Hand-over note: desktop 3D-printer brand, visit of this week

The customer sells printers under its own name and has the parts made under contract. It wants a two-phase hybrid stepper motor for the belt axes of its next machine: 30,000 a year, at an ex-works price of about 8 US dollars. A motor that slips ruins a print, so holding torque comes first.

**It must fit**
- NEMA 17 face: 42 mm square, four M3 threads on a 31 mm square, pilot 22 mm h8 and 2 mm high. Their screws enter up to 4 mm.
- Their pulley: round shaft, 5 mm h6, 24 mm out of the face.
- A bay 66 mm deep behind the face, made for the standard 42 mm square body and open on one side for the leads.
- Four flying leads; they crimp their own plug.

**It must do**
- 1.8 degrees a step.
- 0.65 N m holding, with 1.68 A in both phases.
- 0.45 N m up to 300 rpm, and run at 600 rpm, from a 24 V chopper driver.
- Carry 28 N of belt pull 20 mm in front of the face, and 10 N pushing into the motor.
- Survive a 20 N tug on the leads.
- Weigh no more than 560 g, because one motor rides on the gantry.

**Where it works**
- Bolted to a metal bracket in a closed printer that reaches 50 °C.
- It may hold at full current without a pause. Heat loss at most 14 W; winding within class B (80 K rise, 130 °C).
- IP30.

**Our side**
We are a small-motor maker. Two things won't change for this job: the winding needle is 1.2 mm across, and the assembly benches are never free of steel dust.

## Design

**1. What the numbers ask for**

A rotor with 50 teeth and a four-step cycle gives 360 / (50 × 4) = 1.8°. The hard targets are 0.65 N m inside 42 mm square and 560 g, and a winding that can hold for ever at 50 °C.

The belt pull sets the shaft and bearings. With bearing centres 2.5 and 55.1 mm behind the face, 28 N at 20 mm in front puts 28 × 75.1 / 52.6 = 40 N on the front bearing and 12 N on the rear one.

**2. Teeth for 0.65 N m**

The rotor has two sets, each of a toothed core, a magnet ring and a second core half a tooth pitch on. Each core is 8 mm long, so 32 mm of teeth work.

- One set makes a body of about 40 mm, but half the torque, about 0.34 N m.
- One magnet between two 16 mm cores saves a ring. The ring's face is 326 mm², so at about 1.22 T it can never give more than 0.40 mWb. Two rings drive 0.27 mWb each, 0.54 together.

Two sets win. The rings are neodymium N38SH, good for 150 °C, 22 × 8.3 × 1.5 mm. The body comes to 60 mm.

**3. No housing round the stator**

A tube with a 1.5 mm wall would leave 0.55 mm of the 2.05 mm yoke at the flats. So the painted stack is the outside of the motor: 86 sheets of 0.5 mm M400-50A, 43 mm long, clamped between two 8.5 mm caps. This also saves a piece, which the price needs.

Eight poles carry six teeth each. The necks are 4.4 mm wide against 6 × 0.6 = 3.6 mm of teeth, so the teeth saturate first.

The caps are die-cast aluminium A380. Zinc would cast as well, but the caps' 49 g would become about 120 g and the motor about 570 g. Milling the octagonal pockets from bar doesn't suit the price at 30,000 a year.

**4. Holding a 0.06 mm air gap**

The rotor is 25.88 mm in a 26 mm bore. Centring the caps on the stack's outside would rest on punched edges and paint. Instead the stack's bore is honed in one pass, and a turned spigot on each cap presses into it over 1.5 mm, 0.015 mm tight. Spigot and bearing seat are turned in one clamping. The caps' corner ears lap the stack but stand 0.15 mm clear. The finished rotor is ground between the shaft's own centres.

**5. Shaft and bearings under the belt**

- The front 625 bearing starts level with the mounting face, and the pilot forms its floor. That keeps the overhang short.
- The shaft's weakest loaded section is the 4.70 mm undercut at the front shoulder: 606 N mm / 10.2 mm³ = 59 MPa in bending. The 0.65 N m adds 650 / 20.4 = 32 MPa in torsion, 81 MPa together. The shaft turns under the belt, so notch and fatigue count: with a notch factor of about 1.8 it is 146 MPa, against a fatigue strength of about 240 MPa for stainless 303.
- That steel is non-magnetic, so its 10 × 2 mm collar parts the two sets.
- A wave washer behind the rear bearing gives 58 N/mm × 0.4 mm = 23 N of preload. Shims of 0.2 mm, chosen by gauge, keep it between 17 and 29 N, above the 10 N push.

**6. A winding for the needle and the heat**

- Each pole has 36 turns of 0.45 mm wire, or 60 ampere-turns. The short last layer lies at the yoke and leaves about 1.4 mm between coils for the 1.2 mm needle.
- A phase is 4 × 36 × 0.109 m = 15.7 m, or 1.7 ohm. Both phases lose 2 × 1.7 × 1.68² = 9.6 W cold.
- The torque constant is 0.27 N m/A, so 1.68 A gives 0.45 N m. At 300 rpm, back-EMF and resistance take 11 V and the estimated 7 mH takes 18 V at right angles: 22 V of the 24 V.
- Two like PA6 insulators line the slots from both ends, so one mould serves.

**7. Keeping a tug off the winding**

Leads tied to the coil ends would pull on the enamelled wire. Each lead and each winding end has its own plated hole in a 0.8 mm FR4 board, which is notched round four insulator posts. If one post took all 20 N, 0.4 mm above its foot, it would see 8 N mm / 0.23 mm³ = 35 MPa. Dry PA6 bears about 80 MPa cold, but less than half of that beside a winding at 118 °C.

Above the stack lie rim 4.1, board 0.8, lead 1.3 and insulating film 0.25 mm: 6.45 mm in a 6.7 mm pocket. The leads are insulated for 125 °C and leave through a silicone grommet.

**8. Magnets that stay dead until the end**

Live magnets would gather dust from the benches into a 0.06 mm gap. The rings are bought unmagnetised, the rotor is ground and washed dead, and the closed motor is magnetised by one pulse.

**Making**

- Caps: die-cast, painted, then turned and drilled; the front one is tapped. Outer walls draft 1°, pockets 3°.
- Sheets: progressive die, with half-sheared pegs. The last sheet of each stack has through holes instead. One rotor profile serves all four cores: turned over, it stands half a tooth pitch on.
- Insulators: injection-moulded, 0.5° draft, 3° on the lug.
- Grommet: moulded silicone. Film, rear disc and label: die-cut PET.
- Shaft: turned from drawn bar, keywayed, ground.
- Tie screws: cold-headed to a special 53 mm, thread rolled. Shims: stamped.
- Board: etched, drilled and plated.
- Bought: bearings, magnets, wave washer, wire and leads.

**Assembly**

1. Stack the stator sheets, paint, hone and wash.
2. Push in both insulators and wind the coils.
3. Thread the leads through the grommet and solder them to the board. Set the board on its posts and solder the winding ends.
4. Press the cores on from each end of the shaft up to the collar, with a loose magnet ring between each pair, all with adhesive. Grind, wash and oil; press on the bearings.
5. Gauge for shims. Stand the rear cap on its back; lay in shims, washer and film.
6. Lower the stator on, with the grommet in its notch. An insulator lug finds its pocket in the cap before the spigot grips, and so lines up the screw holes.
7. Guide the rotor in between two centres. Press on the front cap.
8. Tighten four M3 screws to 0.6 N m with thread locker. Magnetise and test. Stick the disc over the rear opening, and label.

In service the motor is changed whole, by its four mounting screws. Opened on a bench, a live rotor would pick up dust.

**Check against the brief**

| Target | Verdict |
|---|---|
| NEMA 17 face and shaft | Met: 31 mm square, 21.98 mm pilot, 5 mm shaft, 24 mm out |
| Mounting screws 4 mm deep | Met if the tie screws' length is held to 0.15 mm: 4.5 mm to their tips, 4.25 mm if the stack is 0.25 mm short |
| Bay for a 42 mm body, 66 mm deep | Met: 42 × 42 × 60 mm, or 60.25 mm with the rear disc; the grommet stands 0.8 mm out on the open side |
| Four flying leads | Met |
| 1.8° a step | Met |
| 0.65 N m holding | Not shown: estimated 0.69 cold, 0.67 hot, but the torque constant gives only √2 × 0.45 = 0.64. Settle which is right before release; if the lower, cores and stack must grow into the bay's spare 5.75 mm |
| 0.45 N m to 300 rpm | Not shown: 0.45 by calculation, no margin, and iron loss and bearing drag still come off. Work these out; longer cores would have to make them up |
| 600 rpm on 24 V | To be tested: back-EMF is 17 V; about 0.25 N m expected |
| 28 N belt pull | Shaft strength met: 146 MPa at the notch with the torque, under about 240; running clearance to be tested |
| 10 N push | Met: preload at least 17 N |
| 20 N tug | To be tested hot: 35 MPa on one post at worst, which could then yield. Work out how the posts share the pull, or thicken them |
| 560 g | Met by estimate: 233 stack + 45 copper + 49 caps + 30 small parts + 113 cores + 34 shaft, magnets and inner bearing rings = 504 g |
| 14 W | Met when holding: 13.3 W with the winding at 118 °C, and 2 × 1.7 × 1.43 × 1.68² = 13.7 W even at 130 °C. To be tested when running, as iron loss comes on top |
| Class B at 50 °C | To be tested: 13.3 W × 5.1 K/W = 68 K, so 118 °C |
| IP30 | Met: left open, the 8 mm rear opening would let in a 2.5 mm probe, which IP30 forbids, though it would stop at the shaft's end and the shielded bearing. A stick-on polyester disc closes the opening once the rotor is in, at the price of one more piece. It is 16 mm across and the opening's mouth 9 mm, so it sticks on (16 − 9) / 2 = 3.5 mm all round. In front, the gap round the shaft is (8 − 5) / 2 = 1.5 mm |
| 1.2 mm needle | Met: about 1.4 mm |
| Dusty benches | Met: magnetised closed |
| 30,000 a year | Met in method: cast, stamped and moulded pieces |
| 8 dollars | Not costed: piece prices and assembly time must be added up before release; served by the open stack, cast caps, one rotor profile and one insulator mould |

Trade-offs and open points:

- With hot caps, play, runout, belt bow and magnetic pull may together use 0.057 of the 0.060 mm gap. This stays open and needs testing first; if the rotor rubs, the bearing seats need closer limits or the rotor a smaller diameter, which costs torque.
- The thermal figure depends on the bracket, whose size we must still ask of the customer. Unmounted in still air the winding would rise about 84 K, past class B.
- The PA6 is bought in a heat-stabilised grade, because the plain one would age beside a winding at 118 °C.
- A push beyond the preload can move the rotor back 0.2 to 0.4 mm, until the washer lies flat.
- The pegs have only 0.02 mm of press. If tool wear takes it, the shaft still holds the rotor's sheets, but the stator's can slip between honing and the tie screws, and the rotor may rub. Sample stacks must be pulled apart as the die wears, to show that the pegs still grip.
- Without current, only the small detent torque holds the axis.

design.py (build123d, millimetres) builds the pieces and their assembly, and ends with product, the parts list, where each made piece names the folder of its shop programs. Its other words: bodies: what moves as one, the first standing still; joins: how the copies of a body hold; joints: a tree, each at 0 in the pose drawn; flexible: thin and springy; cables: drawn only; order: each copy with the way it comes from, and how far; show: about six seconds of the product at work; in_place: wound, tied or threaded where it sits; yearly: how many are made in a year; spec: the ratings, loads, sizes and flows of such a product; drives: what moves each axis; tools: tool points with their payload; tolerances: datums, sizes and fits that matter, by piece.

FILE: design.py
"""Two-phase hybrid stepper motor, NEMA 17: 42 mm frame, 60 mm body, 1.8 degrees a step, 1.68 A, four flying leads."""

import math

from build123d import *


# NEMA 17 face and shaft
FRAME = 42
BODY_L = 60
HOLE_SQUARE = 31
THREAD_D = 3
THREAD_MOUTH_D = 3.8
PILOT_D = 22
PILOT_UNDER = 0.02  # h8
PILOT_H = 2
PILOT_FOOT_D, PILOT_FOOT_H = 23.4, 0.2
SHAFT_D = 5  # h6
SHAFT_OUT = 24
AXIS_H = FRAME / 2
LEAD_IN = 0.3

# Stator lamination
SHEET = 0.5
STATOR_SHEETS = 86
STACK_L = STATOR_SHEETS * SHEET
STACK_CORNER_D = 50
CORNER_BLEND = 1.5
BORE_D = 26  # H6, honed in the finished stack
POLES = 8
POLE_PITCH = 360 / POLES
POLE_TEETH = 6
NECK_W = 4.4  # wider than the six teeth together, so that they saturate before it
YOKE_R = 18.95  # to the flats of the octagon behind the coils
SHOE_R = 14.25  # to the back of the pole shoes, along the middle of a slot
SLOT_MOUTH = 1.4  # the winding needle, 1.2 across, passes here
SLOT_CHAMFER = 0.2
DIMPLE_D = 1.5  # half-sheared pegs lock each sheet to the next
DIMPLE_H, DIMPLE_PRESS = SHEET / 2, 0.02
STATOR_DIMPLE_R = 22
STATOR_DIMPLE_ANGLE = 14  # to each side of a screw hole

# Rotor
TEETH = 50
TOOTH_PITCH = 360 / TEETH
TOOTH_W = 0.6  # 0.37 of the pitch
TOOTH_H = 0.6
GULLET_W = 0.7  # at its root
AIR_GAP = 0.06  # wider than the fits, heat and the magnets' pull set the rotor off centre
ROTOR_D = BORE_D - 2 * AIR_GAP  # h5, ground on the finished rotor
CORE_SHEETS = 16
CORE_L = CORE_SHEETS * SHEET
CORE_BORE = 8
KEY_W, KEY_H, KEY_R, KEY_PLAY = 2, 0.6, 0.25, 0.02  # a tab in each sheet's bore
TOOTH_TWIST = TOOTH_PITCH / 4  # from the tab to the nearest tooth: a core that is turned over stands half a pitch on
ROTOR_DIMPLE_R = 8.5
ROTOR_DIMPLES = 4
# A ring is sold to 0.1 each way and is brittle: its bore always clears the core seat
MAGNET_D, MAGNET_BORE, MAGNET_L = 22, 8.3, 1.5  # both have north in front and drive 0.27 mWb through their cores
SET_L = 2 * CORE_L + MAGNET_L  # a north core, a magnet and a south core

# Shaft
SHAFT_L = 82
COLLAR_D, COLLAR_L = 10, 2  # a set is pressed against it from each end; it parts the two magnetically
CORE_PRESS = 0.04  # a punched bore strays 0.03 each way and the seat 0.005, so no core is loose
CORE_SEAT_D, CORE_SEAT_L = CORE_BORE + CORE_PRESS, SET_L + 0.3  # ground
GUIDE_D, TAPER_L = 7.6, 1  # a core slides on loose and finds the keyway before the taper; the guides end in the bearings' shoulders
KEYWAY_DEPTH, KEYWAY_FLARE_L = 0.8, 1
UNDERCUT_R, UNDERCUT_DEPTH = 0.5, 0.15  # for the grinding wheel, at each shoulder
JOURNAL_PRESS = 0.004  # k5 under the bearings
JOURNAL_D = SHAFT_D + JOURNAL_PRESS
SHAFT_CHAMFER = 0.5
CENTRE_D, CENTRE_ANGLE = 2.5, 60
CENTRE_PILOT_D, CENTRE_DEPTH, DRILL_POINT = 1, 2.6, 118

# Bearings 625-ZZ, class P6, and their preload
BEARING_D, BEARING_W = 16, 5
INNER_RING_D, OUTER_LAND_D = 8.5, 12.8
BALL_D, BALL_CIRCLE_D, BEARING_PLAY = 3, 10.6, 0.02
SHIELD_T, SHIELD_GAP, SHIELD_SUNK = 0.3, 0.1, 0.3
SEAT_PLAY = 0.006  # the outer rings slide under the preload
SEAT_D = BEARING_D + SEAT_PLAY
SEAT_LIMITS, SEAT_POSITION = [-SEAT_PLAY, SEAT_PLAY], 0.02  # nearly 16 H6, and true to the spigot
# The stack is held to 0.25, each cap and the shaft's shoulders to 0.03, and a bearing is up to 0.12 narrow: the shims take that up, so the washer stands 0.4 to 0.6 high, at 29 to 17 N
WAVE_D, WAVE_BORE, WAVE_T = 15.7, 11.2, 0.2  # wide and low, so that it springs back when a push on the shaft lays it flat
WAVE_H = 0.5  # 0.9 when free; 58 N/mm, 23 N as fitted
WAVE_SUNK = 0.15
SHIM_D, SHIM_BORE, SHIM_T = 15.7, 11, 0.2  # they also keep the washer's crests off the aluminium
SHIMS = 2  # at nominal sizes; one to five, as the gauge shows
# From the rotor to the front spigot. That leaves 1.3 at the rear, where the washer lies flat after 0.3; cores, magnet, glue and shoulders take 0.45 of either at worst
FRONT_GAP = 0.7

# End caps
CAP_L = (BODY_L - STACK_L) / 2
CAP_CORNER_D = 54
CAP_DRAFT, CORE_DRAFT = 1, 3
CAP_EDGE_R = 0.5
EAR_H = 2
EAR_ROOT, EAR_TOP = 14, 15.5  # where an ear starts, from the middle of a flat
EAR_BORE = STACK_CORNER_D + 0.3  # clear of the painted stack: the spigot centres
POCKET_R, POCKET_DEPTH, POCKET_CORNER, POCKET_FILLET = 19.6, 6.7, 1.5, 0.8  # room for the coil ends and the lead board
FLOOR_T = CAP_L - POCKET_DEPTH
HUB_D, HUB_FILLET = 27.4, 0.5  # at its root
SPIGOT_D = BORE_D + 0.015  # light press in the honed bore
SPIGOT_LIMITS = [0, 0.015]
SPIGOT_LAND, SPIGOT_LEAD, SPIGOT_LEAD_ANGLE = 3 * SHEET, 0.5, 15  # the shallow cone spreads the poles without shaving
SPIGOT_H = SPIGOT_LAND + SPIGOT_LEAD
SPIGOT_RELIEF = 0.3
OPENING_D, OPENING_EDGE_R = 8, 0.4
RING_D, RING_DEPTH = 33, 0.4
RELIEF_D, RELIEF_DEPTH = 12, 0.4  # clears the inner ring
SCREW_HOLE_D = 3.4  # in the rear cap and the stack
THREAD_ENTRY_D = 3.5  # countersunk where the tie screws enter the front cap
REAR_WALL = 1.5  # behind the shim
SINK_D, SINK_DEPTH = 5.8, 2.5
BOSS_D, BOSS_H = 8.4, 3.8  # behind each sunk screw head
NOTCH_W = 7
WING_W, WING_T, WING_WALL = 11, 0.7, 1.2  # the grommet's wings lie behind a thinned wall

# Tie screws: a special length, which takes 4 of each thread and leaves 4.5 to the mounting screws; 0.6 N m, with thread locker
SCREW_L, SHANK_D, THREAD_L, THREAD_PITCH = 53, 2.7, 10, 0.5
POINT_L = 0.4
HEAD_D, HEAD_H, HEAD_R = 5.2, 2.1, 0.8
RECESS_SPAN, RECESS_W, RECESS_DEPTH = 3, 0.7, 1.3

# Slot insulators
MOULD_DRAFT = 0.5
LINER_T, LINER_PLAY, LINER_CHAMFER = 0.68, 0.02, 0.25
LINER_GAP = 0.5  # between the two insulators, so that both seat on a short stack
LINER_L = (STACK_L - LINER_GAP) / 2
SADDLE_H, SADDLE_R = 0.7, 0.6
RIM_R, RIM_T, RIM_H = 19.05, 0.8, 4.1
RIM_CORNER_R = 19.15  # the corners are filled to here and carry the posts
FLANGE_IN, FLANGE_OUT, FLANGE_BEVEL = 13.9, 15.05, 1.5
POST_D, POST_H, POST_R = 1.4, 1.4, 19.9  # the winding is led round them, and the rear ones hold the lead board
# A lug on the rim enters a pocket in the cap before the spigot grips, and lines the screw holes up within 0.16
LUG_W, LUG_R, LUG_H, LUG_ASIDE, LUG_PLAY, LUG_ROOM = 1.8, 20.4, 3, 4.5, 0.1, 0.4

# Winding: 4 coils x 36 turns x 0.109 m of 0.45 wire give 1.7 ohm a phase, and 9.6 W with 1.68 A in both.
# Held so without a pause (1.9 K/W to the iron, 3.2 K/W on from a motor on a small bracket) it rises 68 K of the 80 K of class B in a room of 50 C, and so reaches 118 C.
WIRE_D, WIRE_PITCH = 0.45, 0.49  # bare, and over the enamel of grade 1
LAYER_TURNS = (6, 5, 6, 5, 6, 5, 3)  # the short last layer lies against the yoke, which leaves the needle 1.4 between two finished coils
LAYER_PITCH = WIRE_PITCH * math.cos(math.radians(30))
COIL_BUILD, COIL_H = WIRE_PITCH + (len(LAYER_TURNS) - 1) * LAYER_PITCH, LAYER_TURNS[0] * WIRE_PITCH
COIL_OFF = 0.89  # from the iron: the liner, with its play and its draft
COIL_EYE_L, COIL_EYE_W = STACK_L + 2 * SADDLE_H, NECK_W + 2 * COIL_OFF
COIL_R = YOKE_R - COIL_OFF - COIL_H / 2  # from the axis to the middle of a coil

# Lead board: each lead and each winding end is soldered in a plated hole of its own, so a pull on a lead goes to the posts and not to the winding
BOARD_T, BOARD_R, BOARD_BORE, BOARD_END, BOARD_CORNER = 0.8, 18.9, 28.4, 2, 0.5
BOARD_RELIEF_D = BOSS_D + 0.6  # round the rear cap's bosses
PLATED_D, PAD_D = 0.7, 1.5
LEAD_HOLE_R, LEAD_HOLE_ANGLE = 16.5, -2  # from the middle of a slot, where the solder has room between the coil ends
WINDING_HOLE_R, WINDING_HOLE_ANGLE = 17.2, 5
SOLDER_H, SOLDER_PLAY = 0.7, 0.02

# Leads, AWG 26 UL3266 for 125 C, and what guards them
LEAD_D, LEAD_PITCH, LEAD_BEND = 1.3, 1.35, 4.3
LEAD_LIFT = RIM_H + BOARD_T + LEAD_D / 2  # above the end of the stack
TRACK_R = 16.4  # the outer lead of each pair turns on to this circle
FILM_T, FILM_R, FILM_BORE, FILM_TAB_W, FILM_CORNER = 0.25, 17.5, 28.6, 9, 0.5
GROMMET_L, GROMMET_W, GROMMET_H, GROMMET_SET_BACK, GROMMET_R = 7.5, 8.4, 0.8, 0.5, 0.8
MOUTH_L, MOUTH_W, MOUTH_X = 3, 6, 5
SLIT_PINCH = 0.2  # the grommet's slit is this much narrower than a lead
LABEL_L, LABEL_W, LABEL_T, LABEL_R, LABEL_X = 14, 26, 0.1, 1.5, 42
REAR_DISC_D = 16  # of the insulating film; it closes the rear cap's opening to the 2.5 probe of IP30

# Places along the axis, from the mounting face
STACK_END = CAP_L + STACK_L
FRONT_BEARING_X = 0
ROTOR_X = CAP_L + SPIGOT_H + FRONT_GAP
COLLAR_X = ROTOR_X + SET_L
SET_X = (ROTOR_X, COLLAR_X + COLLAR_L)
SHIM_X = [BODY_L - REAR_WALL - (k + 1) * SHIM_T for k in range(SHIMS)]
WAVE_X = SHIM_X[-1] - WAVE_H
REAR_BEARING_X = WAVE_X - BEARING_W
BOARD_X = STACK_END + RIM_H
LEAD_X = STACK_END + LEAD_LIFT

# Along the shaft, from its output end
SHOULDER_Z = (SHAFT_OUT + FRONT_BEARING_X + BEARING_W, SHAFT_OUT + REAR_BEARING_X)
COLLAR_Z = (SHAFT_OUT + COLLAR_X, SHAFT_OUT + COLLAR_X + COLLAR_L)

# Each lead: colour, side of the grommet, and 0 for the outer or 1 for the inner of its pair. It ends over the first or the second slot and feeds the pole beyond
LEADS = [("blue", 1, 0), ("green", 1, 1), ("black", -1, 1), ("red", -1, 0)]

ON_BASE = (Align.CENTER, Align.CENTER, Align.MIN)


def slope(degrees):
    return math.tan(math.radians(degrees))


def polar(radius, degrees):
    return radius * math.cos(math.radians(degrees)), radius * math.sin(math.radians(degrees))


def over_slot(radius, angle, side, slot):
    """A point of the lead board, by its angle from the middle of a slot; the slots count from the top."""
    return polar(radius, 90 - side * (POLE_PITCH * (slot + 0.5) + angle))


def facing_down(z):
    return Plane((0, 0, z), x_dir=(1, 0, 0), z_dir=(0, 0, -1))


HOLE_CENTRES = [(sx * HOLE_SQUARE / 2, sy * HOLE_SQUARE / 2) for sx, sy in ((1, 1), (-1, 1), (-1, -1), (1, -1))]
STATOR_DIMPLE_CENTRES = [polar(STATOR_DIMPLE_R, corner + side * STATOR_DIMPLE_ANGLE) for corner in range(45, 360, 90) for side in (-1, 1)]
ROTOR_DIMPLE_CENTRES = [polar(ROTOR_DIMPLE_R, 360 * k / ROTOR_DIMPLES) for k in range(ROTOR_DIMPLES)]
LEAD_HOLES = [over_slot(LEAD_HOLE_R, LEAD_HOLE_ANGLE, side, lane) for _, side, lane in LEADS]
WINDING_HOLES = [over_slot(WINDING_HOLE_R, WINDING_HOLE_ANGLE, side, lane) for _, side, lane in LEADS]


def frame_outline(corner_d):
    """The square frame, its corners taken off by a circle."""
    with BuildSketch() as outline:
        Rectangle(FRAME, FRAME)
        Circle(corner_d / 2, mode=Mode.INTERSECT)
        fillet(outline.vertices(), CORNER_BLEND)
    return outline.sketch


def octagon(flat_r, corner_r=0):
    with BuildSketch() as outline:
        RegularPolygon(flat_r, POLES, major_radius=False, rotation=POLE_PITCH / 2)
        if corner_r:
            fillet(outline.vertices(), corner_r)
    return outline.sketch


def slot_outline(inset, blunt_at=None):
    """A winding slot about the x axis, between two necks, two shoes and a corner of the yoke."""
    c, s = polar(1, POLE_PITCH / 2)
    neck, yoke, shoe = NECK_W / 2 + inset, YOKE_R - inset, SHOE_R + inset
    side = [(shoe, (shoe * s - neck) / c), (yoke * c + neck * s, yoke * s - neck * c)]
    tip = [(blunt_at, way * (yoke - blunt_at * c) / s) for way in (-1, 1)] if blunt_at else [(yoke / c, 0)]
    with BuildSketch() as slot:
        Polygon(*[(x, -y) for x, y in side], *tip, *side[::-1], align=None)
    return slot.sketch


def gullet(diameter, way):
    """The gap between two teeth on the x axis, cut outward (1) or inward (-1) from the air gap."""
    tip, root = diameter / 2, diameter / 2 + way * TOOTH_H
    half = polar(tip, TOOTH_PITCH / 2)[1] - TOOTH_W / 2
    over, wide = tip - way * TOOTH_H / 2, half + (half - GULLET_W / 2) / 2
    with BuildSketch() as gap:
        Polygon(*[(over, -wide), (root, -GULLET_W / 2), (root, GULLET_W / 2), (over, wide)][::way], align=None)
    return gap.sketch


def winding_slot():
    """A slot about the x axis, open to the bore."""
    slot = slot_outline(0)
    with BuildSketch() as opened:
        add(slot)
        chamfer(opened.vertices(), SLOT_CHAMFER)
        with Locations((BORE_D / 2, 0)):
            Rectangle(2 * (SHOE_R - BORE_D / 2), SLOT_MOUTH)
    return opened.sketch


def toothed_bore(diameter):
    gap = gullet(BORE_D, 1)
    with BuildSketch() as bore:
        Circle(diameter / 2)
        with Locations([Rot(Z=POLE_PITCH * pole + TOOTH_PITCH * (k + 1 - POLE_TEETH / 2)) for pole in range(POLES) for k in range(POLE_TEETH - 1)]):
            add(gap)
    return bore.sketch


def stator_profile():
    outline, bore, slot = frame_outline(STACK_CORNER_D), toothed_bore(BORE_D), winding_slot()
    with BuildSketch() as profile:
        add(outline)
        add(bore, mode=Mode.SUBTRACT)
        with PolarLocations(0, POLES, POLE_PITCH / 2):
            add(slot, mode=Mode.SUBTRACT)
        with Locations(HOLE_CENTRES):
            Circle(SCREW_HOLE_D / 2, mode=Mode.SUBTRACT)
    return profile.sketch


def rotor_outline(diameter=ROTOR_D):
    gap = gullet(ROTOR_D, -1)
    with BuildSketch() as outline:
        Circle(diameter / 2)
        with PolarLocations(0, TEETH, TOOTH_TWIST):
            add(gap, mode=Mode.SUBTRACT)
    return outline.sketch


def keyed_bore():
    """A core's bore, with the tab on the y axis."""
    tip = CORE_BORE / 2 - KEY_H
    with BuildSketch() as bore:
        Circle(CORE_BORE / 2)
        with Locations((0, tip)):
            RectangleRounded(KEY_W - KEY_PLAY, CORE_BORE, KEY_R, align=(Align.CENTER, Align.MIN), mode=Mode.SUBTRACT)
    return bore.sketch


def rotor_profile():
    outline, bore = rotor_outline(), keyed_bore()
    with BuildSketch() as profile:
        add(outline)
        add(bore, mode=Mode.SUBTRACT)
    return profile.sketch


def lamination(profile, dimples, last):
    """One sheet with its pegs; the last of a stack has holes for the pegs of the one before."""
    with BuildPart() as sheet:
        extrude(profile, amount=SHEET, dir=(0, 0, 1))
        with Locations(dimples):
            Cylinder(DIMPLE_D / 2, SHEET if last else DIMPLE_H, align=ON_BASE, mode=Mode.SUBTRACT)
            if not last:
                with Locations((0, 0, SHEET)):
                    Cylinder((DIMPLE_D + DIMPLE_PRESS) / 2, DIMPLE_H, align=ON_BASE)
    return sheet.part


def make_stator_lamination():
    return lamination(stator_profile(), STATOR_DIMPLE_CENTRES, last=False)


def make_stator_end_lamination():
    return lamination(stator_profile(), STATOR_DIMPLE_CENTRES, last=True)


def make_rotor_lamination():
    return lamination(rotor_profile(), ROTOR_DIMPLE_CENTRES, last=False)


def make_rotor_end_lamination():
    return lamination(rotor_profile(), ROTOR_DIMPLE_CENTRES, last=True)


def cap_ears(bore_d):
    """Four ears on the corners of a cap, which lap the corners of the stack."""
    outline = frame_outline(CAP_CORNER_D)
    with BuildPart() as ears:
        extrude(Pos(0, 0, CAP_L) * outline, amount=EAR_H, taper=CAP_DRAFT)
        fillet(ears.edges().group_by(Axis.Z)[-1], CAP_EDGE_R)
        Cylinder(bore_d / 2, 2 * CAP_L, align=ON_BASE, mode=Mode.SUBTRACT)
        with Locations((0, 0, CAP_L + EAR_H - LEAD_IN)):
            Cone(bore_d / 2, bore_d / 2 + LEAD_IN, LEAD_IN, align=ON_BASE, mode=Mode.SUBTRACT)
        for plane in (Plane.XZ, Plane.YZ):
            with BuildSketch(plane):
                Polygon((-EAR_ROOT, CAP_L), (EAR_ROOT, CAP_L), (EAR_TOP, CAP_L + EAR_H), (-EAR_TOP, CAP_L + EAR_H), align=None)
            extrude(amount=FRAME, both=True, mode=Mode.SUBTRACT)
    return ears.part


def cap_pocket():
    """The room for the coil ends, between a cap's wall and its hub."""
    mouth = octagon(POCKET_R, POCKET_CORNER)
    with BuildPart() as pocket:
        extrude(facing_down(CAP_L) * mouth, amount=POCKET_DEPTH, taper=CORE_DRAFT)
        fillet(pocket.edges().group_by(Axis.Z)[0], POCKET_FILLET)
        with Locations((0, 0, FLOOR_T)):
            Cone(HUB_D / 2, HUB_D / 2 - POCKET_DEPTH * slope(CORE_DRAFT), POCKET_DEPTH, align=ON_BASE, mode=Mode.SUBTRACT)
        fillet(pocket.faces().sort_by(Axis.Z)[0].inner_wires()[0].edges(), HUB_FILLET)
    return pocket.part


def lug_block(width, reach, height):
    """A drafted block on the x axis, from the inside of the insulator's rim outward."""
    root = RIM_R - RIM_T + LINER_PLAY
    with BuildPart() as block:
        with Locations((root, 0, 0)):
            Box(reach - root, width, height, align=(Align.MIN, Align.CENTER, Align.MIN))
        draft(block.faces().filter_by(Axis.Z, reverse=True), Plane.XY, CORE_DRAFT)
        fillet(block.edges().filter_by(Plane.XY, reverse=True), CAP_EDGE_R)
    return block.part


def lug_place(side):
    """Beside a lower screw hole. Cap and insulator face each other, so each has it on its own side."""
    return Rot(Z=side * POLE_PITCH - 90) * Pos(0, side * LUG_ASIDE)


def lug_pocket(above=0):
    """The pocket for the insulator's lug, in a cap's wall."""
    wider = above * slope(CORE_DRAFT)
    return lug_place(-1) * facing_down(CAP_L + above).location * lug_block(LUG_W + 2 * (LUG_PLAY + wider), LUG_R + LUG_ROOM + wider, above + LUG_H + LUG_ROOM)


def cap_shell(seat_floor):
    """What both caps share: wall, ears, pockets, spigot and bearing seat. The outer face lies on z = 0."""
    outline, ears, pocket, keyway = frame_outline(CAP_CORNER_D), cap_ears(EAR_BORE), cap_pocket(), lug_pocket()
    top, root = CAP_L + SPIGOT_H, CAP_L - SPIGOT_RELIEF
    with BuildPart() as shell:
        extrude(facing_down(CAP_L) * outline, amount=CAP_L, taper=CAP_DRAFT)
        add([pocket, keyway], mode=Mode.SUBTRACT)
        add(ears)
        with Locations((0, 0, root)):
            Cylinder(HUB_D / 2, SPIGOT_RELIEF, align=ON_BASE, mode=Mode.SUBTRACT)
            Cylinder(SPIGOT_D / 2, SPIGOT_RELIEF + SPIGOT_LAND, align=ON_BASE)
        with Locations((0, 0, top - SPIGOT_LEAD)):
            Cone(SPIGOT_D / 2, SPIGOT_D / 2 - SPIGOT_LEAD * slope(SPIGOT_LEAD_ANGLE), SPIGOT_LEAD, align=ON_BASE)
        with Locations((0, 0, top)):
            CounterSinkHole(SEAT_D / 2, SEAT_D / 2 + LEAD_IN, top - seat_floor, counter_sink_angle=90)
    return shell.part


def front_cap_body():
    shell = cap_shell(FRONT_BEARING_X)
    with BuildPart() as cap:
        add(shell)
        # Sunken ring, and the NEMA 17 pilot that rises from it on a low foot
        Cone(RING_D / 2, RING_D / 2 - RING_DEPTH * slope(CORE_DRAFT), RING_DEPTH, align=ON_BASE, mode=Mode.SUBTRACT)
        with BuildSketch(Plane.XZ) as pilot:
            edge, foot = (PILOT_D - PILOT_UNDER) / 2, RING_DEPTH - PILOT_FOOT_H
            Polygon((OPENING_D / 2 + PILOT_H * slope(CORE_DRAFT), -PILOT_H), (edge, -PILOT_H), (edge, foot), (PILOT_FOOT_D / 2 - PILOT_FOOT_H * slope(CORE_DRAFT), foot),
                    (PILOT_FOOT_D / 2, RING_DEPTH), (SEAT_D / 2, RING_DEPTH), (SEAT_D / 2, FRONT_BEARING_X),
                    (RELIEF_D / 2, FRONT_BEARING_X), (RELIEF_D / 2, FRONT_BEARING_X - RELIEF_DEPTH), (OPENING_D / 2, FRONT_BEARING_X - RELIEF_DEPTH), align=None)
            chamfer(pilot.vertices().group_by(Axis.Y)[0].sort_by(Axis.X)[-1], LEAD_IN)
            fillet(pilot.vertices().group_by(Axis.Y)[0].sort_by(Axis.X)[0], OPENING_EDGE_R)
        revolve(axis=Axis.Z)
    return cap.part


def make_front_cap():
    body = front_cap_body()
    with BuildPart() as cap:
        add(body)
        # M3 right through: mounting screws from the front, tie screws from behind
        with Locations(facing_down(0)):
            with Locations(HOLE_CENTRES):
                CounterSinkHole(THREAD_D / 2, THREAD_MOUTH_D / 2, counter_sink_angle=90)
        with Locations([(x, y, CAP_L) for x, y in HOLE_CENTRES]):
            CounterSinkHole(THREAD_D / 2, THREAD_ENTRY_D / 2, CAP_L, counter_sink_angle=90)
    return cap.part


def lead_notch():
    """The notch for the grommet in the rear cap's upper wall, with the recess for its wings."""
    back = AXIS_H - WING_WALL
    with BuildPart() as notch:
        with BuildSketch(Plane.XY.offset(FLOOR_T)):
            with Locations((0, back)):
                Rectangle(WING_W, back - FILM_R, align=(Align.CENTER, Align.MAX))
                Rectangle(NOTCH_W, 2 * WING_WALL, align=(Align.CENTER, Align.MIN))
        extrude(amount=POCKET_DEPTH + EAR_H, taper=-CAP_DRAFT)
    return notch.part


def rear_cap_body():
    shell, notch = cap_shell(REAR_WALL), lead_notch()
    with BuildPart() as cap:
        add(shell)
        fillet(cap.edges().group_by(Axis.Z)[0], CAP_EDGE_R)
        add(notch, mode=Mode.SUBTRACT)
        Cone(OPENING_D / 2 + REAR_WALL * slope(CORE_DRAFT), OPENING_D / 2, REAR_WALL, align=ON_BASE, mode=Mode.SUBTRACT)
        fillet(cap.faces().sort_by(Axis.Z)[0].inner_wires()[0].edges(), OPENING_EDGE_R)
        # Sunk seats for the tie screws
        with Locations(HOLE_CENTRES):
            with Locations((0, 0, FLOOR_T)):
                Cone(BOSS_D / 2, BOSS_D / 2 - (BOSS_H - FLOOR_T) * slope(CORE_DRAFT), BOSS_H - FLOOR_T, align=ON_BASE)
            Cone(SINK_D / 2 + SINK_DEPTH * slope(CORE_DRAFT), SINK_D / 2, SINK_DEPTH, align=ON_BASE, mode=Mode.SUBTRACT)
    return cap.part


def make_rear_cap():
    body = rear_cap_body()
    with BuildPart() as cap:
        add(body)
        with Locations(HOLE_CENTRES):
            Cylinder(SCREW_HOLE_D / 2, CAP_L, align=ON_BASE, mode=Mode.SUBTRACT)
    return cap.part


def slot_liners():
    """The outsides of an insulator's eight liners."""
    slot = slot_outline(LINER_PLAY)
    with BuildSketch() as liner:
        add(slot)
        chamfer(liner.vertices(), LINER_CHAMFER)
    with BuildPart() as liners:
        for k in range(POLES):
            extrude(Rot(Z=POLE_PITCH * (k + 0.5)) * (facing_down(0) * liner.sketch), amount=LINER_L, taper=MOULD_DRAFT)
    return liners.part


def slot_room():
    """The inside of one liner about the x axis, with the mouth that opens it to the bore."""
    lean, top = slope(MOULD_DRAFT), RIM_H
    slot = slot_outline(LINER_PLAY + LINER_T - top * lean, RIM_CORNER_R + top * lean)
    foot, head = SLOT_MOUTH / 2, SLOT_MOUTH / 2 + (LINER_L + top - FLANGE_BEVEL) * lean
    side = [(foot, -LINER_L), (head, top - FLANGE_BEVEL), (head + FLANGE_BEVEL, top)]
    with BuildPart() as room:
        extrude(facing_down(top) * slot, amount=top + LINER_L, taper=MOULD_DRAFT)
        with BuildSketch(Plane.YZ.offset(BORE_D / 2)):
            Polygon(*side, *[(-y, z) for y, z in side[::-1]], align=None)
        extrude(amount=COIL_R - BORE_D / 2)
    return room.part


def make_slot_insulator():
    # Rim, pole flanges and saddles stand on the stack's end, z = 0, and the liners reach to its middle
    rim, flanges, liners, room = octagon(RIM_R, RIM_T), octagon(FLANGE_OUT), slot_liners(), slot_room()
    channel = octagon(RIM_R - RIM_T + RIM_H * slope(MOULD_DRAFT)) & Circle(RIM_CORNER_R)
    lug, post_top = lug_block(LUG_W, LUG_R, LUG_H), RIM_H + POST_H
    lug = chamfer(lug.edges().group_by(Axis.Z)[-1], LEAD_IN)
    with BuildPart() as insulator:
        extrude(rim, amount=RIM_H, taper=MOULD_DRAFT)
        extrude(facing_down(RIM_H) * channel, amount=RIM_H, taper=MOULD_DRAFT, mode=Mode.SUBTRACT)
        extrude(flanges, amount=RIM_H, taper=MOULD_DRAFT)
        Cone(FLANGE_IN, FLANGE_IN + RIM_H * slope(MOULD_DRAFT), RIM_H, align=ON_BASE, mode=Mode.SUBTRACT)
        for k in range(POLES):
            with BuildSketch(Plane.YZ.rotated((0, 0, POLE_PITCH * k)).offset(SHOE_R)) as saddle:
                Rectangle(NECK_W + 2 * (LINER_T + 2 * LINER_PLAY), SADDLE_H, align=(Align.CENTER, Align.MIN))
                fillet(saddle.vertices().group_by(Axis.Y)[-1], SADDLE_R)
            extrude(amount=YOKE_R - SHOE_R)
        add(liners)
        with PolarLocations(0, POLES, POLE_PITCH / 2):
            add(room, mode=Mode.SUBTRACT)
        with PolarLocations(POST_R, POLES, POLE_PITCH / 2):
            Cone(POST_D / 2, POST_D / 2 - post_top * slope(MOULD_DRAFT), post_top, align=ON_BASE)
        chamfer(insulator.edges().group_by(Axis.Z)[-1], LEAD_IN)
        add(lug_place(1) * lug)
    return insulator.part


def make_coil():
    full, short = LAYER_TURNS[-2:]
    crests = [(COIL_BUILD - LAYER_PITCH, WIRE_PITCH * (k + 1) - COIL_H / 2) for k in range(full - short)]
    crests += [(COIL_BUILD, COIL_H / 2 - WIRE_PITCH * (short - k - 0.5)) for k in range(short)]
    outside = [point for build, up in crests for point in ((build - WIRE_D / 4, up - WIRE_PITCH / 2), (build, up))]
    with BuildSketch() as eye:
        RectangleRounded(COIL_EYE_L, COIL_EYE_W, SADDLE_R)
    with BuildPart() as coil:
        with BuildSketch(Plane.YZ):
            with Locations((COIL_EYE_W / 2, 0)):
                Polygon((0, -COIL_H / 2), (COIL_BUILD - 2 * LAYER_PITCH, -COIL_H / 2), *outside, (COIL_BUILD - WIRE_D / 2, COIL_H / 2), (0, COIL_H / 2), align=None)
        sweep(path=eye.wire())
    return coil.part


def shaft_half(end):
    """The outline from a bearing's shoulder to the collar, as (radius, z); end is 0 in front and 1 at the rear."""
    shoulder, collar, inward = SHOULDER_Z[end], COLLAR_Z[end], 1 - 2 * end
    seat = collar - inward * CORE_SEAT_L
    return [(JOURNAL_D / 2, shoulder), (GUIDE_D / 2 - LEAD_IN, shoulder), (GUIDE_D / 2, shoulder + inward * LEAD_IN), (GUIDE_D / 2, seat - inward * TAPER_L),
            (CORE_SEAT_D / 2, seat), (CORE_SEAT_D / 2, collar), (COLLAR_D / 2 - LEAD_IN, collar), (COLLAR_D / 2, collar + inward * LEAD_IN)]


def undercuts(end):
    """The centres of the undercuts before a bearing's shoulder and before the collar, as (radius, z)."""
    return [(d / 2 + UNDERCUT_R - UNDERCUT_DEPTH, z - (1 - 2 * end) * UNDERCUT_R) for d, z in ((JOURNAL_D, SHOULDER_Z[end]), (CORE_SEAT_D, COLLAR_Z[end]))]


def make_shaft():
    """The output end lies at z = 0, and the keyway on the y side."""
    cone = (CENTRE_D - CENTRE_PILOT_D) / 2 / slope(CENTRE_ANGLE / 2)
    point = CENTRE_PILOT_D / 2 / slope(DRILL_POINT / 2)
    front, rear = SHOULDER_Z
    with BuildPart() as shaft:
        with BuildSketch(Plane.XZ):
            Polygon((0, 0), (SHAFT_D / 2, 0), (SHAFT_D / 2, SHAFT_OUT), (JOURNAL_D / 2, SHAFT_OUT), *shaft_half(0), *shaft_half(1)[::-1], (JOURNAL_D / 2, SHAFT_L), (0, SHAFT_L), align=None)
            with Locations(undercuts(0) + undercuts(1)):
                Circle(UNDERCUT_R, mode=Mode.SUBTRACT)
        revolve(axis=Axis.Z)
        rims = shaft.edges().filter_by(GeomType.CIRCLE).sort_by(Axis.Z)
        chamfer([rims[0], rims[-1]], SHAFT_CHAMFER)
        # One keyway from shoulder to shoulder, flared at both mouths
        side = [(KEY_W / 2 + LEAD_IN, front), (KEY_W / 2, front + KEYWAY_FLARE_L), (KEY_W / 2, rear - KEYWAY_FLARE_L), (KEY_W / 2 + LEAD_IN, rear)]
        with BuildSketch(Plane.XZ.offset(KEYWAY_DEPTH - CORE_BORE / 2)):
            Polygon(*side, *[(-x, z) for x, z in side[::-1]], align=None)
        extrude(amount=-COLLAR_D, mode=Mode.SUBTRACT)
        # Centre holes, by which shaft and rotor are ground, and the rotor is guided into the stator
        with BuildSketch(Plane.XZ):
            Polygon((0, 0), (CENTRE_D / 2, 0), (CENTRE_PILOT_D / 2, cone), (CENTRE_PILOT_D / 2, CENTRE_DEPTH - point), (0, CENTRE_DEPTH), align=None)
        centre = revolve(axis=Axis.Z, mode=Mode.SUBTRACT)
        mirror(centre, Plane.XY.offset(SHAFT_L / 2), mode=Mode.SUBTRACT)
    return shaft.part


def make_shim():
    with BuildPart() as shim:
        with BuildSketch():
            Circle(SHIM_D / 2)
            Circle(SHIM_BORE / 2, mode=Mode.SUBTRACT)
        extrude(amount=SHIM_T)
    return shim.part


def board_outline():
    """Half a ring, which lies on the rear insulator's rim with a notch round each of four posts."""
    outline = octagon(BOARD_R)
    with BuildSketch() as plan:
        add(outline)
        Circle(BOARD_BORE / 2, mode=Mode.SUBTRACT)
        split(bisect_by=Plane.ZX.offset(BOARD_END))
        with Locations(HOLE_CENTRES):
            Circle(BOARD_RELIEF_D / 2, mode=Mode.SUBTRACT)
        fillet(plan.vertices().group_by(Axis.Y)[0], BOARD_CORNER)
        with PolarLocations(POST_R + POST_D / 2, POLES, POLE_PITCH / 2):
            SlotCenterToCenter(POST_D, POST_D, mode=Mode.SUBTRACT)
    return plan.sketch


def make_lead_board():
    outline = board_outline()
    with BuildPart() as board:
        extrude(outline, amount=BOARD_T, dir=(0, 0, 1))
        with Locations(LEAD_HOLES + WINDING_HOLES):
            Hole(PLATED_D / 2)
    return board.part


def make_insulating_sheet():
    # Self-adhesive, on the rear cap's floor, its tab under the leads
    outline = octagon(FILM_R, FILM_CORNER)
    with BuildPart() as sheet:
        with BuildSketch() as plan:
            add(outline)
            Rectangle(FILM_TAB_W, RIM_R, align=(Align.CENTER, Align.MIN))
            fillet(plan.vertices().filter_by_position(Axis.X, -FILM_TAB_W / 2, FILM_TAB_W / 2).filter_by_position(Axis.Y, 0, RIM_R), FILM_CORNER)
            Circle(FILM_BORE / 2, mode=Mode.SUBTRACT)
        extrude(amount=FILM_T)
    return sheet.part


def lead_slit():
    """The grommet's flared mouth, and the slit that grips the four leads side by side."""
    with BuildPart() as slit:
        with BuildSketch(Plane.XY.offset(GROMMET_H)):
            with Locations((MOUTH_X, 0)):
                SlotOverall(MOUTH_W, MOUTH_L, rotation=90)
        with BuildSketch() as throat:
            with Locations((LEAD_LIFT, 0)):
                SlotOverall(4 * LEAD_PITCH + 0.1, LEAD_D - SLIT_PINCH, rotation=90)
        loft(ruled=True)
        extrude(throat.sketch, amount=-(WING_WALL + WING_T))
    return slit.part


def make_grommet():
    """Slides into the rear cap's notch along x; z = 0 is the top of the frame, x = 0 the end of the stack."""
    slit = lead_slit()
    with BuildPart() as grommet:
        with BuildSketch():
            with Locations((GROMMET_SET_BACK + GROMMET_L / 2, 0)):
                RectangleRounded(GROMMET_L, GROMMET_W, GROMMET_R)
        extrude(amount=GROMMET_H)
        fillet(grommet.edges().group_by(Axis.Z)[-1], LEAD_IN)
        Box(POCKET_DEPTH, NOTCH_W, WING_WALL, align=(Align.MIN, Align.CENTER, Align.MAX))
        with Locations((0, 0, -WING_WALL)):
            Box(POCKET_DEPTH, WING_W, WING_T, align=(Align.MIN, Align.CENTER, Align.MAX))
        add(slit, mode=Mode.SUBTRACT)
    return grommet.part


def make_label():
    with BuildPart() as label:
        with BuildSketch():
            RectangleRounded(LABEL_L, LABEL_W, LABEL_R)
        extrude(amount=LABEL_T)
    return label.part


def make_rear_disc():
    # Self-adhesive, over the rear cap's opening once the rotor is in
    with BuildPart() as disc:
        Cylinder(REAR_DISC_D / 2, FILM_T, align=ON_BASE)
    return disc.part


def make_magnet():
    with BuildPart() as magnet:
        Cylinder(MAGNET_D / 2, MAGNET_L, align=ON_BASE)
        Cylinder(MAGNET_BORE / 2, MAGNET_L, align=ON_BASE, mode=Mode.SUBTRACT)
        chamfer(magnet.edges().filter_by(GeomType.CIRCLE), LEAD_IN)
    return magnet.part


def make_bearing_inner_ring():
    with BuildPart() as inner:
        with BuildSketch(Plane.XZ) as section:
            with Locations((SHAFT_D / 2, 0)):
                Rectangle((INNER_RING_D - SHAFT_D) / 2, BEARING_W, align=Align.MIN)
            chamfer(section.vertices().group_by(Axis.X)[0], LEAD_IN)
            with Locations((BALL_CIRCLE_D / 2, BEARING_W / 2)):
                Circle(BALL_D / 2, mode=Mode.SUBTRACT)
        revolve(axis=Axis.Z)
    return inner.part


def make_bearing_outer_ring():
    with BuildPart() as outer:
        with BuildSketch(Plane.XZ) as section:
            with Locations((BEARING_D / 2, BEARING_W / 2)):
                Rectangle((BEARING_D - OUTER_LAND_D) / 2, BEARING_W, align=(Align.MAX, Align.CENTER))
            chamfer(section.vertices().group_by(Axis.X)[-1], LEAD_IN)
            with Locations((OUTER_LAND_D / 2, SHIELD_SUNK), (OUTER_LAND_D / 2, BEARING_W - SHIELD_SUNK - SHIELD_T)):
                Rectangle((OUTER_LAND_D - INNER_RING_D) / 2 - SHIELD_GAP, SHIELD_T, align=(Align.MAX, Align.MIN))
            with Locations((BALL_CIRCLE_D / 2 + BEARING_PLAY, BEARING_W / 2)):
                Circle(BALL_D / 2)
        revolve(axis=Axis.Z)
    return outer.part


def wave_edge(radius):
    wave = (WAVE_H - WAVE_T) / 2 + WAVE_SUNK
    return Edge.make_spline([(*polar(radius, a), wave + polar(wave, 3 * a)[0]) for a in range(0, 360, 10)], periodic=True)


def make_wave_washer():
    with BuildPart() as washer:
        underside = Face.make_surface_from_curves(wave_edge(WAVE_BORE / 2), wave_edge(WAVE_D / 2))
        extrude(underside, amount=WAVE_T, dir=(0, 0, 1))
    return washer.part


def cross_recess():
    with BuildSketch() as cross:
        Rectangle(RECESS_SPAN, RECESS_W)
        Rectangle(RECESS_W, RECESS_SPAN)
    return cross.sketch


def make_tie_screw():
    # Small pan head on z = 0, M3 rolled on the pointed tip
    cross = cross_recess()
    with BuildPart() as screw:
        Cylinder(HEAD_D / 2, HEAD_H, align=ON_BASE)
        fillet(screw.edges().group_by(Axis.Z)[-1], HEAD_R)
        with Locations((0, 0, -SCREW_L)):
            Cylinder(SHANK_D / 2, SCREW_L, align=ON_BASE)
            Cylinder(THREAD_D / 2, THREAD_L, align=ON_BASE)
        chamfer(screw.edges().group_by(Axis.Z)[0], POINT_L)
        extrude(facing_down(HEAD_H) * cross, amount=RECESS_DEPTH, mode=Mode.SUBTRACT)
    return screw.part


def make_lead_joint():
    # The bare end of a lead or of the winding in its plated hole, with a cone of solder on each side of the board
    wire = (PLATED_D - SOLDER_PLAY) / 2
    with BuildPart() as joint:
        with BuildSketch(Plane.XZ):
            Polygon((0, -SOLDER_H), (wire, -SOLDER_H), (PAD_D / 2, 0), (wire, 0), (wire, BOARD_T), (PAD_D / 2, BOARD_T), (wire, BOARD_T + SOLDER_H), (0, BOARD_T + SOLDER_H), align=None)
        revolve(axis=Axis.Z)
    return joint.part


def rearward(x):
    """On the motor's axis at x, the piece's z toward the rear and its y up."""
    return Location(Plane((x, 0, AXIS_H), x_dir=(0, 1, 0), z_dir=(1, 0, 0)))


def forward(x):
    return rearward(x) * Rot(Y=180)


def around(x, radius, angle, across=0):
    """Beside the axis, the piece's z outward; the angle runs from the top toward +y."""
    return Pos(x, 0, AXIS_H) * Rot(X=-angle) * Pos(0, across, radius)


def coil_place(pole):
    """Poles 0, 2, 4, 6 are phase A and 1, 3, 5, 7 phase B; the needle runs the other way round poles 2, 3, 6 and 7. Every coil has its short layer at the yoke."""
    return around(BODY_L / 2, COIL_R, POLE_PITCH * pole)


def on_board(hole, x):
    return (rearward(x) * Pos(*hole)).position


# Where the winding runs on to the next coil of its phase: from pole, to pole, and on which of the last three turns
JUMPERS = [(0, 2, 0), (4, 6, 0), (4, 8, 1), (1, 3, 2), (3, 5, 2), (5, 7, 2)]
HANK = [(LEAD_X, 0, 44), (59, 0, 49), (66, 1, 51), (75, 2, 51), (87, 3, 48), (96, 8, 41), (98, 17, 33), (97, 29, 30), (96, 41, 31), (99, 52, 34), (110, 55, 37), (125, 53, 39), (134, 53, 33),
        (136, 56, 23), (134, 63, 17), (130, 75, 14), (128, 87, 14), (136, 93, 16), (147, 92, 17), (159, 87, 14), (165, 77, 9), (158, 69, 5), (144, 67, 3), (126, 66, 3), (106, 64, 3)]
HANK_PITCH, HANK_TWIST = 1.6, -30


def headed(points):
    """Each point with the heading of the arc through its neighbours."""
    points = [Vector(p) for p in points]
    steps = [b - a for a, b in zip(points, points[1:])]
    ways = [steps[0], *(a / a.length ** 2 + b / b.length ** 2 for a, b in zip(steps, steps[1:])), steps[-1]]
    return [(p, way.normalized()) for p, way in zip(points, ways)]


def cable(d, finish, run):
    return {"d": d, "finish": finish, "through": [["frame", [round(v, 2) for v in p], [round(v, 3) for v in way]] for p, way in run]}


def lead_inside(side, lane, hole):
    """From its hole along the back of the board, and out through the grommet."""
    bend, centre_y = LEAD_BEND + lane * LEAD_PITCH, 1.5 * LEAD_PITCH + LEAD_BEND
    turn_off = math.degrees(math.asin(centre_y / (TRACK_R + LEAD_BEND)))
    centre_z = AXIS_H + polar(TRACK_R + LEAD_BEND, turn_off)[0]
    round_hub = [around(LEAD_X, TRACK_R - LEAD_PITCH + out, side * a).position for out, a in ((0.5, 53), (0, 40), (0, 29))] if lane else []
    turn = [Vector(LEAD_X, side * (centre_y - bend * y), centre_z - bend * z) for y, z in (polar(1, (90 - turn_off) * k / 3) for k in range(2 + lane, -1, -1))]
    *run, (last, _) = headed([on_board(hole, LEAD_X), *round_hub, *turn])
    return [*run, (last, Vector(0, 0, 1))]


def lead_outside(side, lane):
    points, across = [], Vector(0, 1, 0)
    for k, (middle, way) in enumerate(headed([(LEAD_X, 0, FRAME), *HANK])):
        across = (across - way * across.dot(way)).normalized().rotate(Axis((0, 0, 0), way), HANK_TWIST * (k > 2))
        points.append(middle + across * side * (1.5 - lane) * (HANK_PITCH if k > 1 else LEAD_PITCH))
    return headed(points)


def winding_end(side, lane, hole):
    """From its hole down to the side of its coil, with a bow of slack."""
    pole, reach = side * POLE_PITCH * (lane + 1), polar(WINDING_HOLE_R, POLE_PITCH / 2 - WINDING_HOLE_ANGLE)[0]
    flank = -side * (COIL_EYE_W / 2 + COIL_BUILD - LAYER_PITCH)
    return headed([on_board(hole, BOARD_X - SOLDER_H), around(STACK_END + RIM_H / 3, reach, pole, flank - side * WIRE_D).position, around(STACK_END - RIM_H / 3, reach, pole, flank).position])


def jumper(first, last, turn):
    """From the front end of one coil, over those between, to the other."""
    end, track = CAP_L - SADDLE_H - COIL_BUILD, COIL_R + (turn + 0.5) * WIRE_PITCH
    span = round(POLE_PITCH * (last - first))
    steps = [(end, 3), (end - WIRE_D, 11), *((end - 2 * WIRE_D, a) for a in range(23, span - 20, 22)), (end - WIRE_D, span - 11), (end, span - 3)]
    return headed(around(x, track, POLE_PITCH * first + a).position for x, a in steps)


def names(piece, first, last):
    return [f"{piece}-{k}" for k in range(first, last + 1)]

if __name__ == "__main__":
    stator_sheet, rotor_sheet, rotor_end_sheet = make_stator_lamination(), make_rotor_lamination(), make_rotor_end_lamination()
    insulator, coil, magnet, screw = make_slot_insulator(), make_coil(), make_magnet(), make_tie_screw()
    inner_ring, outer_ring = make_bearing_inner_ring(), make_bearing_outer_ring()
    joint, shim = make_lead_joint(), make_shim()
    # The front core of each set lies as it was stamped, the rear one turned over; their end sheets face the magnet
    cores = [place for x in SET_X for place in (rearward(x), forward(x + SET_L))]
    assembly = Compound(children=[
        rearward(0) * make_front_cap(),  # Front cap-1
        forward(BODY_L) * make_rear_cap(),  # Rear cap-1
        *[rearward(CAP_L + k * SHEET) * stator_sheet for k in range(STATOR_SHEETS - 1)],  # Stator lamination
        rearward(STACK_END - SHEET) * make_stator_end_lamination(),  # Stator end lamination-1
        forward(CAP_L) * insulator,  # Slot insulator-1
        rearward(STACK_END) * insulator,  # Slot insulator-2
        *[coil_place(pole) * coil for pole in range(POLES)],  # Coil
        rearward(BOARD_X) * make_lead_board(),  # Lead board-1
        *[rearward(BOARD_X) * Pos(x, y) * joint for x, y in LEAD_HOLES + WINDING_HOLES],  # Lead joint
        Pos(STACK_END, 0, FRAME) * make_grommet(),  # Grommet-1
        forward(BODY_L - FLOOR_T) * make_insulating_sheet(),  # Insulating sheet-1
        rearward(-SHAFT_OUT) * make_shaft(),  # Shaft-1
        *[core * Pos(0, 0, k * SHEET) * rotor_sheet for core in cores for k in range(CORE_SHEETS - 1)],  # Rotor lamination
        *[core * Pos(0, 0, CORE_L - SHEET) * rotor_end_sheet for core in cores],  # Rotor end lamination
        *[rearward(x + CORE_L) * magnet for x in SET_X],  # Magnet
        *[rearward(x) * inner_ring for x in (FRONT_BEARING_X, REAR_BEARING_X)],  # Bearing inner ring
        *[rearward(x) * outer_ring for x in (FRONT_BEARING_X, REAR_BEARING_X)],  # Bearing outer ring
        rearward(WAVE_X - WAVE_SUNK) * make_wave_washer(),  # Wave washer-1
        *[rearward(x) * shim for x in SHIM_X],  # Shim
        *[rearward(BODY_L - SINK_DEPTH) * Pos(x, y) * screw for x, y in HOLE_CENTRES],  # Tie screw
        Pos(LABEL_X, 0, FRAME) * make_label(),  # Label-1
        rearward(BODY_L) * make_rear_disc(),  # Rear disc-1
    ])

STACK = [*names("Stator lamination", 1, STATOR_SHEETS - 1), "Stator end lamination-1"]
CORES = [[*names("Rotor lamination", k * (CORE_SHEETS - 1) + 1, (k + 1) * (CORE_SHEETS - 1)), f"Rotor end lamination-{k + 1}"] for k in range(2 * len(SET_X))]
CORE_SHEET_NAMES = [sheet for core in CORES for sheet in core]
OVER_UNDERCUTS = CORES[1][:2] + CORES[2][:2]
FROM_FRONT, FROM_REAR = [-1, 0, 0], [1, 0, 0]


def put(copies, way, travel):
    return {"put": copies if isinstance(copies, list) else [copies], "from": way, "travel": travel}


def stacked(group, sheets, way):
    return {"group": group, "steps": [{"put": sheets[:1]}, *(put(sheet, way, 3) for sheet in sheets[1:])]}


def cap_tolerances():
    """A cap seats on the stack and is centred by its spigot."""
    rim, spigot, seat = [(POCKET_R + AXIS_H) / 2, 0, CAP_L], [SPIGOT_D / 2, 0, CAP_L + SPIGOT_LAND / 2], [SEAT_D / 2, 0, CAP_L / 2]
    return {"datums": [rim, spigot], "features": [{"at": spigot, "size": SPIGOT_LIMITS}, {"at": seat, "size": SEAT_LIMITS, "position": SEAT_POSITION}]}


product = {
    "name": "NEMA 17 hybrid stepper motor, 42 x 60, 1.68 A",
    "yearly": 30000,
    "pieces": {
        "Front cap": {"folder": "front_cap", "material": "aluminium A380", "finish": "black paint", "inside": "aluminium",
                      "threads": [{"male": False, "d": THREAD_D, "pitch": THREAD_PITCH, "from": [x, y, 0], "to": [x, y, CAP_L]} for x, y in HOLE_CENTRES]},
        "Rear cap": {"folder": "rear_cap", "material": "aluminium A380", "finish": "black paint"},
        # The stack is painted and honed, and the rotor ground and oiled, in one piece (see the order); each sheet lists its share of those steps
        "Stator lamination": {"folder": "stator_lamination", "material": "electrical steel M400-50A", "finish": "black paint"},
        "Stator end lamination": {"folder": "stator_end_lamination", "material": "electrical steel M400-50A", "finish": "black paint"},
        "Slot insulator": {"folder": "slot_insulator", "material": "PA6", "finish": "#e8e0c8 plastic"},  # a heat-stabilised grade
        "Grommet": {"folder": "grommet", "material": "silicone", "finish": "white plastic"},
        "Insulating sheet": {"folder": "insulating_sheet", "material": "PET", "finish": "clear"},
        "Shaft": {"folder": "shaft", "material": "stainless steel 303", "finish": "stainless steel"},
        "Rotor lamination": {"folder": "rotor_lamination", "material": "electrical steel M400-50A", "finish": "steel"},
        "Rotor end lamination": {"folder": "rotor_end_lamination", "material": "electrical steel M400-50A", "finish": "steel"},
        "Lead board": {"folder": "lead_board", "material": "FR4", "finish": "green"},
        "Shim": {"folder": "shim", "material": "stainless steel 304", "finish": "stainless steel"},
        "Tie screw": {"folder": "tie_screw", "material": "cold-heading steel C10C", "finish": "zinc steel",
                      "threads": [{"male": True, "d": THREAD_D, "pitch": THREAD_PITCH, "from": [0, 0, THREAD_L - SCREW_L], "to": [0, 0, -SCREW_L]}]},
        "Label": {"folder": "label", "material": "PET", "finish": "#d0d4d8 plastic"},
        "Rear disc": {"folder": "rear_disc", "material": "PET", "finish": "clear"},
        # Only the wire is bought: the maker winds the coils in the stator
        "Coil": {"bought": "enamelled copper wire 0.45, grade 1, class 155, 3.9 m: a stator winding of 36 turns, 0.42 ohm, 1.68 A, 1.2 W", "material": "enamelled copper wire", "finish": "copper", "grams": 5.6},
        "Magnet": {"bought": "ring magnet 22 x 8.3 x 1.5, oriented along, supplied unmagnetised, neodymium N38SH, 150 C", "material": "neodymium magnet", "finish": "nickel", "grams": 3.7},
        "Bearing inner ring": {"bought": "BEARING 625"},
        "Bearing outer ring": {"bought": "BEARING 625"},
        "Wave washer": {"bought": "wave spring washer for a 16 mm housing, 15.7 x 11.2 x 0.2, three waves, 0.9 mm free, 23 N at 0.5", "material": "spring steel", "finish": "blackened steel", "grams": 0.15, "flexible": True},
        "Lead joint": {"bought": "solder Sn99Cu1, round a wire in a plated hole", "material": "tin", "finish": "tin", "grams": 0.01},
    },
    # The fits that keep the rotor in the middle of the bore
    "tolerances": {
        "Front cap": cap_tolerances(),
        "Rear cap": cap_tolerances(),
        **{sheet: {"features": [{"at": [0, 0, SHEET / 2], "d": BORE_D, "size": "H6"}]} for sheet in ("Stator lamination", "Stator end lamination")},
        **{sheet: {"features": [{"at": [0, 0, SHEET / 2], "d": ROTOR_D, "size": "h5"}]} for sheet in ("Rotor lamination", "Rotor end lamination")},
    },
    "bodies": {
        "frame": ["Front cap-1"],
        "rotor": ["Shaft-1", *CORE_SHEET_NAMES, *names("Magnet", 1, 2), *names("Bearing inner ring", 1, 2)],
    },
    "joins": [
        *([a, b, "press"] for sheets in (STACK, *CORES) for a, b in zip(sheets, sheets[1:])),
        # The cores are also bonded, sheet to sheet and to the shaft; only the press is listed
        *([sheet, "Shaft-1", "press"] for sheet in CORE_SHEET_NAMES if sheet not in OVER_UNDERCUTS),
        *([inner, "Shaft-1", "press"] for inner in names("Bearing inner ring", 1, 2)),
        *([f"Magnet-{k // 2 + 1}", core[-1], "glue"] for k, core in enumerate(CORES)),
        # Each spigot grips three sheets; the outer one is listed
        ["Front cap-1", STACK[0], "press"], ["Rear cap-1", STACK[-1], "press"],
        *([coil, insulator, "tie"] for coil in names("Coil", 1, POLES) for insulator in names("Slot insulator", 1, 2)),
        # Epoxy at each post keeps the board down until the rear cap shuts it in; the posts take the pull
        ["Lead board-1", "Slot insulator-2", "glue"],
        *([joint, "Lead board-1", "solder"] for joint in names("Lead joint", 1, 2 * len(LEADS))),
        ["Insulating sheet-1", "Rear cap-1", "glue"],
        ["Rear disc-1", "Rear cap-1", "glue"],
        # The label sticks to every sheet under it; the middle one is listed
        ["Label-1", STACK[round((LABEL_X - CAP_L) / SHEET)], "glue"],
    ],
    "joints": [{"name": "shaft", "type": "hinge", "on": "frame", "moves": "rotor", "at": [0, 0, AXIS_H], "axis": [1, 0, 0]}],
    # 60 ampere-turns a pole on 32 mm of toothed rotor hold 0.69 N m cold and 0.67 hot; it is rated 0.65 with 1.68 A in both phases
    # On 24 V (0.27 V s/rad, about 7 mH) it runs with 0.45 N m up to 300 rpm and 0.25 N m at 600 rpm
    # All eight coils and both magnets drive the shaft; one of each is listed
    "drives": [{"joint": "shaft", "by": ["Coil-1", "Magnet-1"], "rated": 0.45, "peak": 0.65, "speed": 3600, "brake": False}],
    "tools": [{"on": "Shaft-1", "at": [-20, 0, AXIS_H], "payload_kg": 2.8}],
    # Supply: an outside chopper driver on 24 V, one H-bridge a phase, set to 1.68 A (3 V across a phase at rest); disabling it is the stop.
    # Phase A: green lead, Lead joint-2, track, Lead joint-6, coils 3, 1, 5, 7, Lead joint-7, track, Lead joint-3, black lead.
    # Phase B: blue lead, Lead joint-1, track, Lead joint-5, coils 2, 4, 6, 8, Lead joint-8, track, Lead joint-4, red lead.
    # The motor has no brake, encoder or sensor
    "cables": [
        *(cable(LEAD_D, f"{colour} plastic", lead_inside(side, lane, hole) + lead_outside(side, lane)) for (colour, side, lane), hole in zip(LEADS, LEAD_HOLES)),
        *(cable(WIRE_D, "copper", winding_end(side, lane, hole)) for (_, side, lane), hole in zip(LEADS, WINDING_HOLES)),
        *(cable(WIRE_D, "copper", jumper(*run)) for run in JUMPERS),
    ],
    "order": [
        stacked("stack", STACK, FROM_REAR),
        # The stack is painted outside. Then it is clamped by its screw holes and honed in one pass through, from 25.8 to 26 H6; both mouths are deburred, and it is washed
        *(stacked(f"core {k + 1}", core, FROM_FRONT if k % 2 else FROM_REAR) for k, core in enumerate(CORES)),
        # The leads are threaded through the grommet and soldered into the board on the bench
        {"group": "harness", "steps": [{"put": ["Lead board-1"]}, {"put": names("Lead joint", 1, len(LEADS)), "in_place": "poured"}]},
        {"group": "stator", "steps": [
            {"put": ["@stack"]},
            put("Slot insulator-1", FROM_FRONT, 25),
            put("Slot insulator-2", FROM_REAR, 25),
            {"put": names("Coil", 1, POLES), "in_place": "wound"},
            put("@harness", FROM_REAR, 8),  # over the four winding ends, which stand up from their slots and are soldered on its open side
            {"put": names("Lead joint", len(LEADS) + 1, 2 * len(LEADS)), "in_place": "poured"},
            put("Grommet-1", FROM_REAR, 8),  # it hangs on the leads until the rear cap takes it
        ]},
        {"group": "rotor", "steps": [
            {"put": ["Shaft-1"]},
            put("@core 2", FROM_FRONT, 56),
            put("Magnet-1", FROM_FRONT, 48),
            put("@core 1", FROM_FRONT, 46),
            put("@core 3", FROM_REAR, 30),
            put("Magnet-2", FROM_REAR, 22),
            put("@core 4", FROM_REAR, 20),
            # When the glue has cured, all four cores are ground in one pass between the shaft's centres, from 26.08 to 25.88 h5. The magnets are dead, so the rotor washes clean; it is oiled
            put(["Bearing inner ring-1", "Bearing outer ring-1"], FROM_FRONT, 32),
            put(["Bearing inner ring-2", "Bearing outer ring-2"], FROM_REAR, 10),
        ]},
        # The clamped stack, the depth of both seats and the rotor over its outer rings are gauged, which gives the number of shims
        # The motor is built upright on its rear cap: shims and washer lie in a dab of grease at the bottom of the open seat, and the cap is never turned over
        {"put": ["Rear cap-1"]},
        *(put(shim, FROM_FRONT, 12) for shim in names("Shim", 1, SHIMS)),
        put("Wave washer-1", FROM_FRONT, 12),
        put("Insulating sheet-1", FROM_FRONT, 12),
        put("@stator", FROM_FRONT, 14),
        put("@rotor", FROM_FRONT, 60),  # between two centres, one of them through the rear cap's opening
        put("Front cap-1", FROM_FRONT, 38),
        put(names("Tie screw", 1, 4), FROM_REAR, 60),
        # The closed motor is magnetised by one pulse along its axis in a solenoid, and tested
        put("Rear disc-1", FROM_REAR, 5),
        put("Label-1", [0, 0, 1], 5),
    ],
    "show": [
        {"move": {"shaft": 90}, "seconds": 1},
        {"move": {"shaft": 180}, "seconds": 1},
        {"move": {"shaft": 900}, "seconds": 2, "steady": True},
        {"move": {"shaft": 0}, "seconds": 2},
    ],
    "spec": {
        "size": [SHAFT_OUT + BODY_L + FILM_T, FRAME, FRAME + GROMMET_H],
        "grams": 500,
        "mates": [["Front cap-1", "NEMA 17"]],
        "volts": 24, "watts": 14, "ip": 30,
        "loads": [
            {"on": "Shaft-1", "newtons": 28, "way": [0, 0, -1], "at": [-20, 0, AXIS_H]},
            {"on": "Shaft-1", "newtons": 10, "way": FROM_REAR, "at": [-SHAFT_OUT, 0, AXIS_H]},
            {"joint": "shaft", "newton_metres": 0.65},
            {"on": "Lead board-1", "newtons": 20, "way": [0, 0, 1], "at": [BOARD_X + BOARD_T, 0, AXIS_H + TRACK_R]},  # a tug on the leads
        ],
    },
}
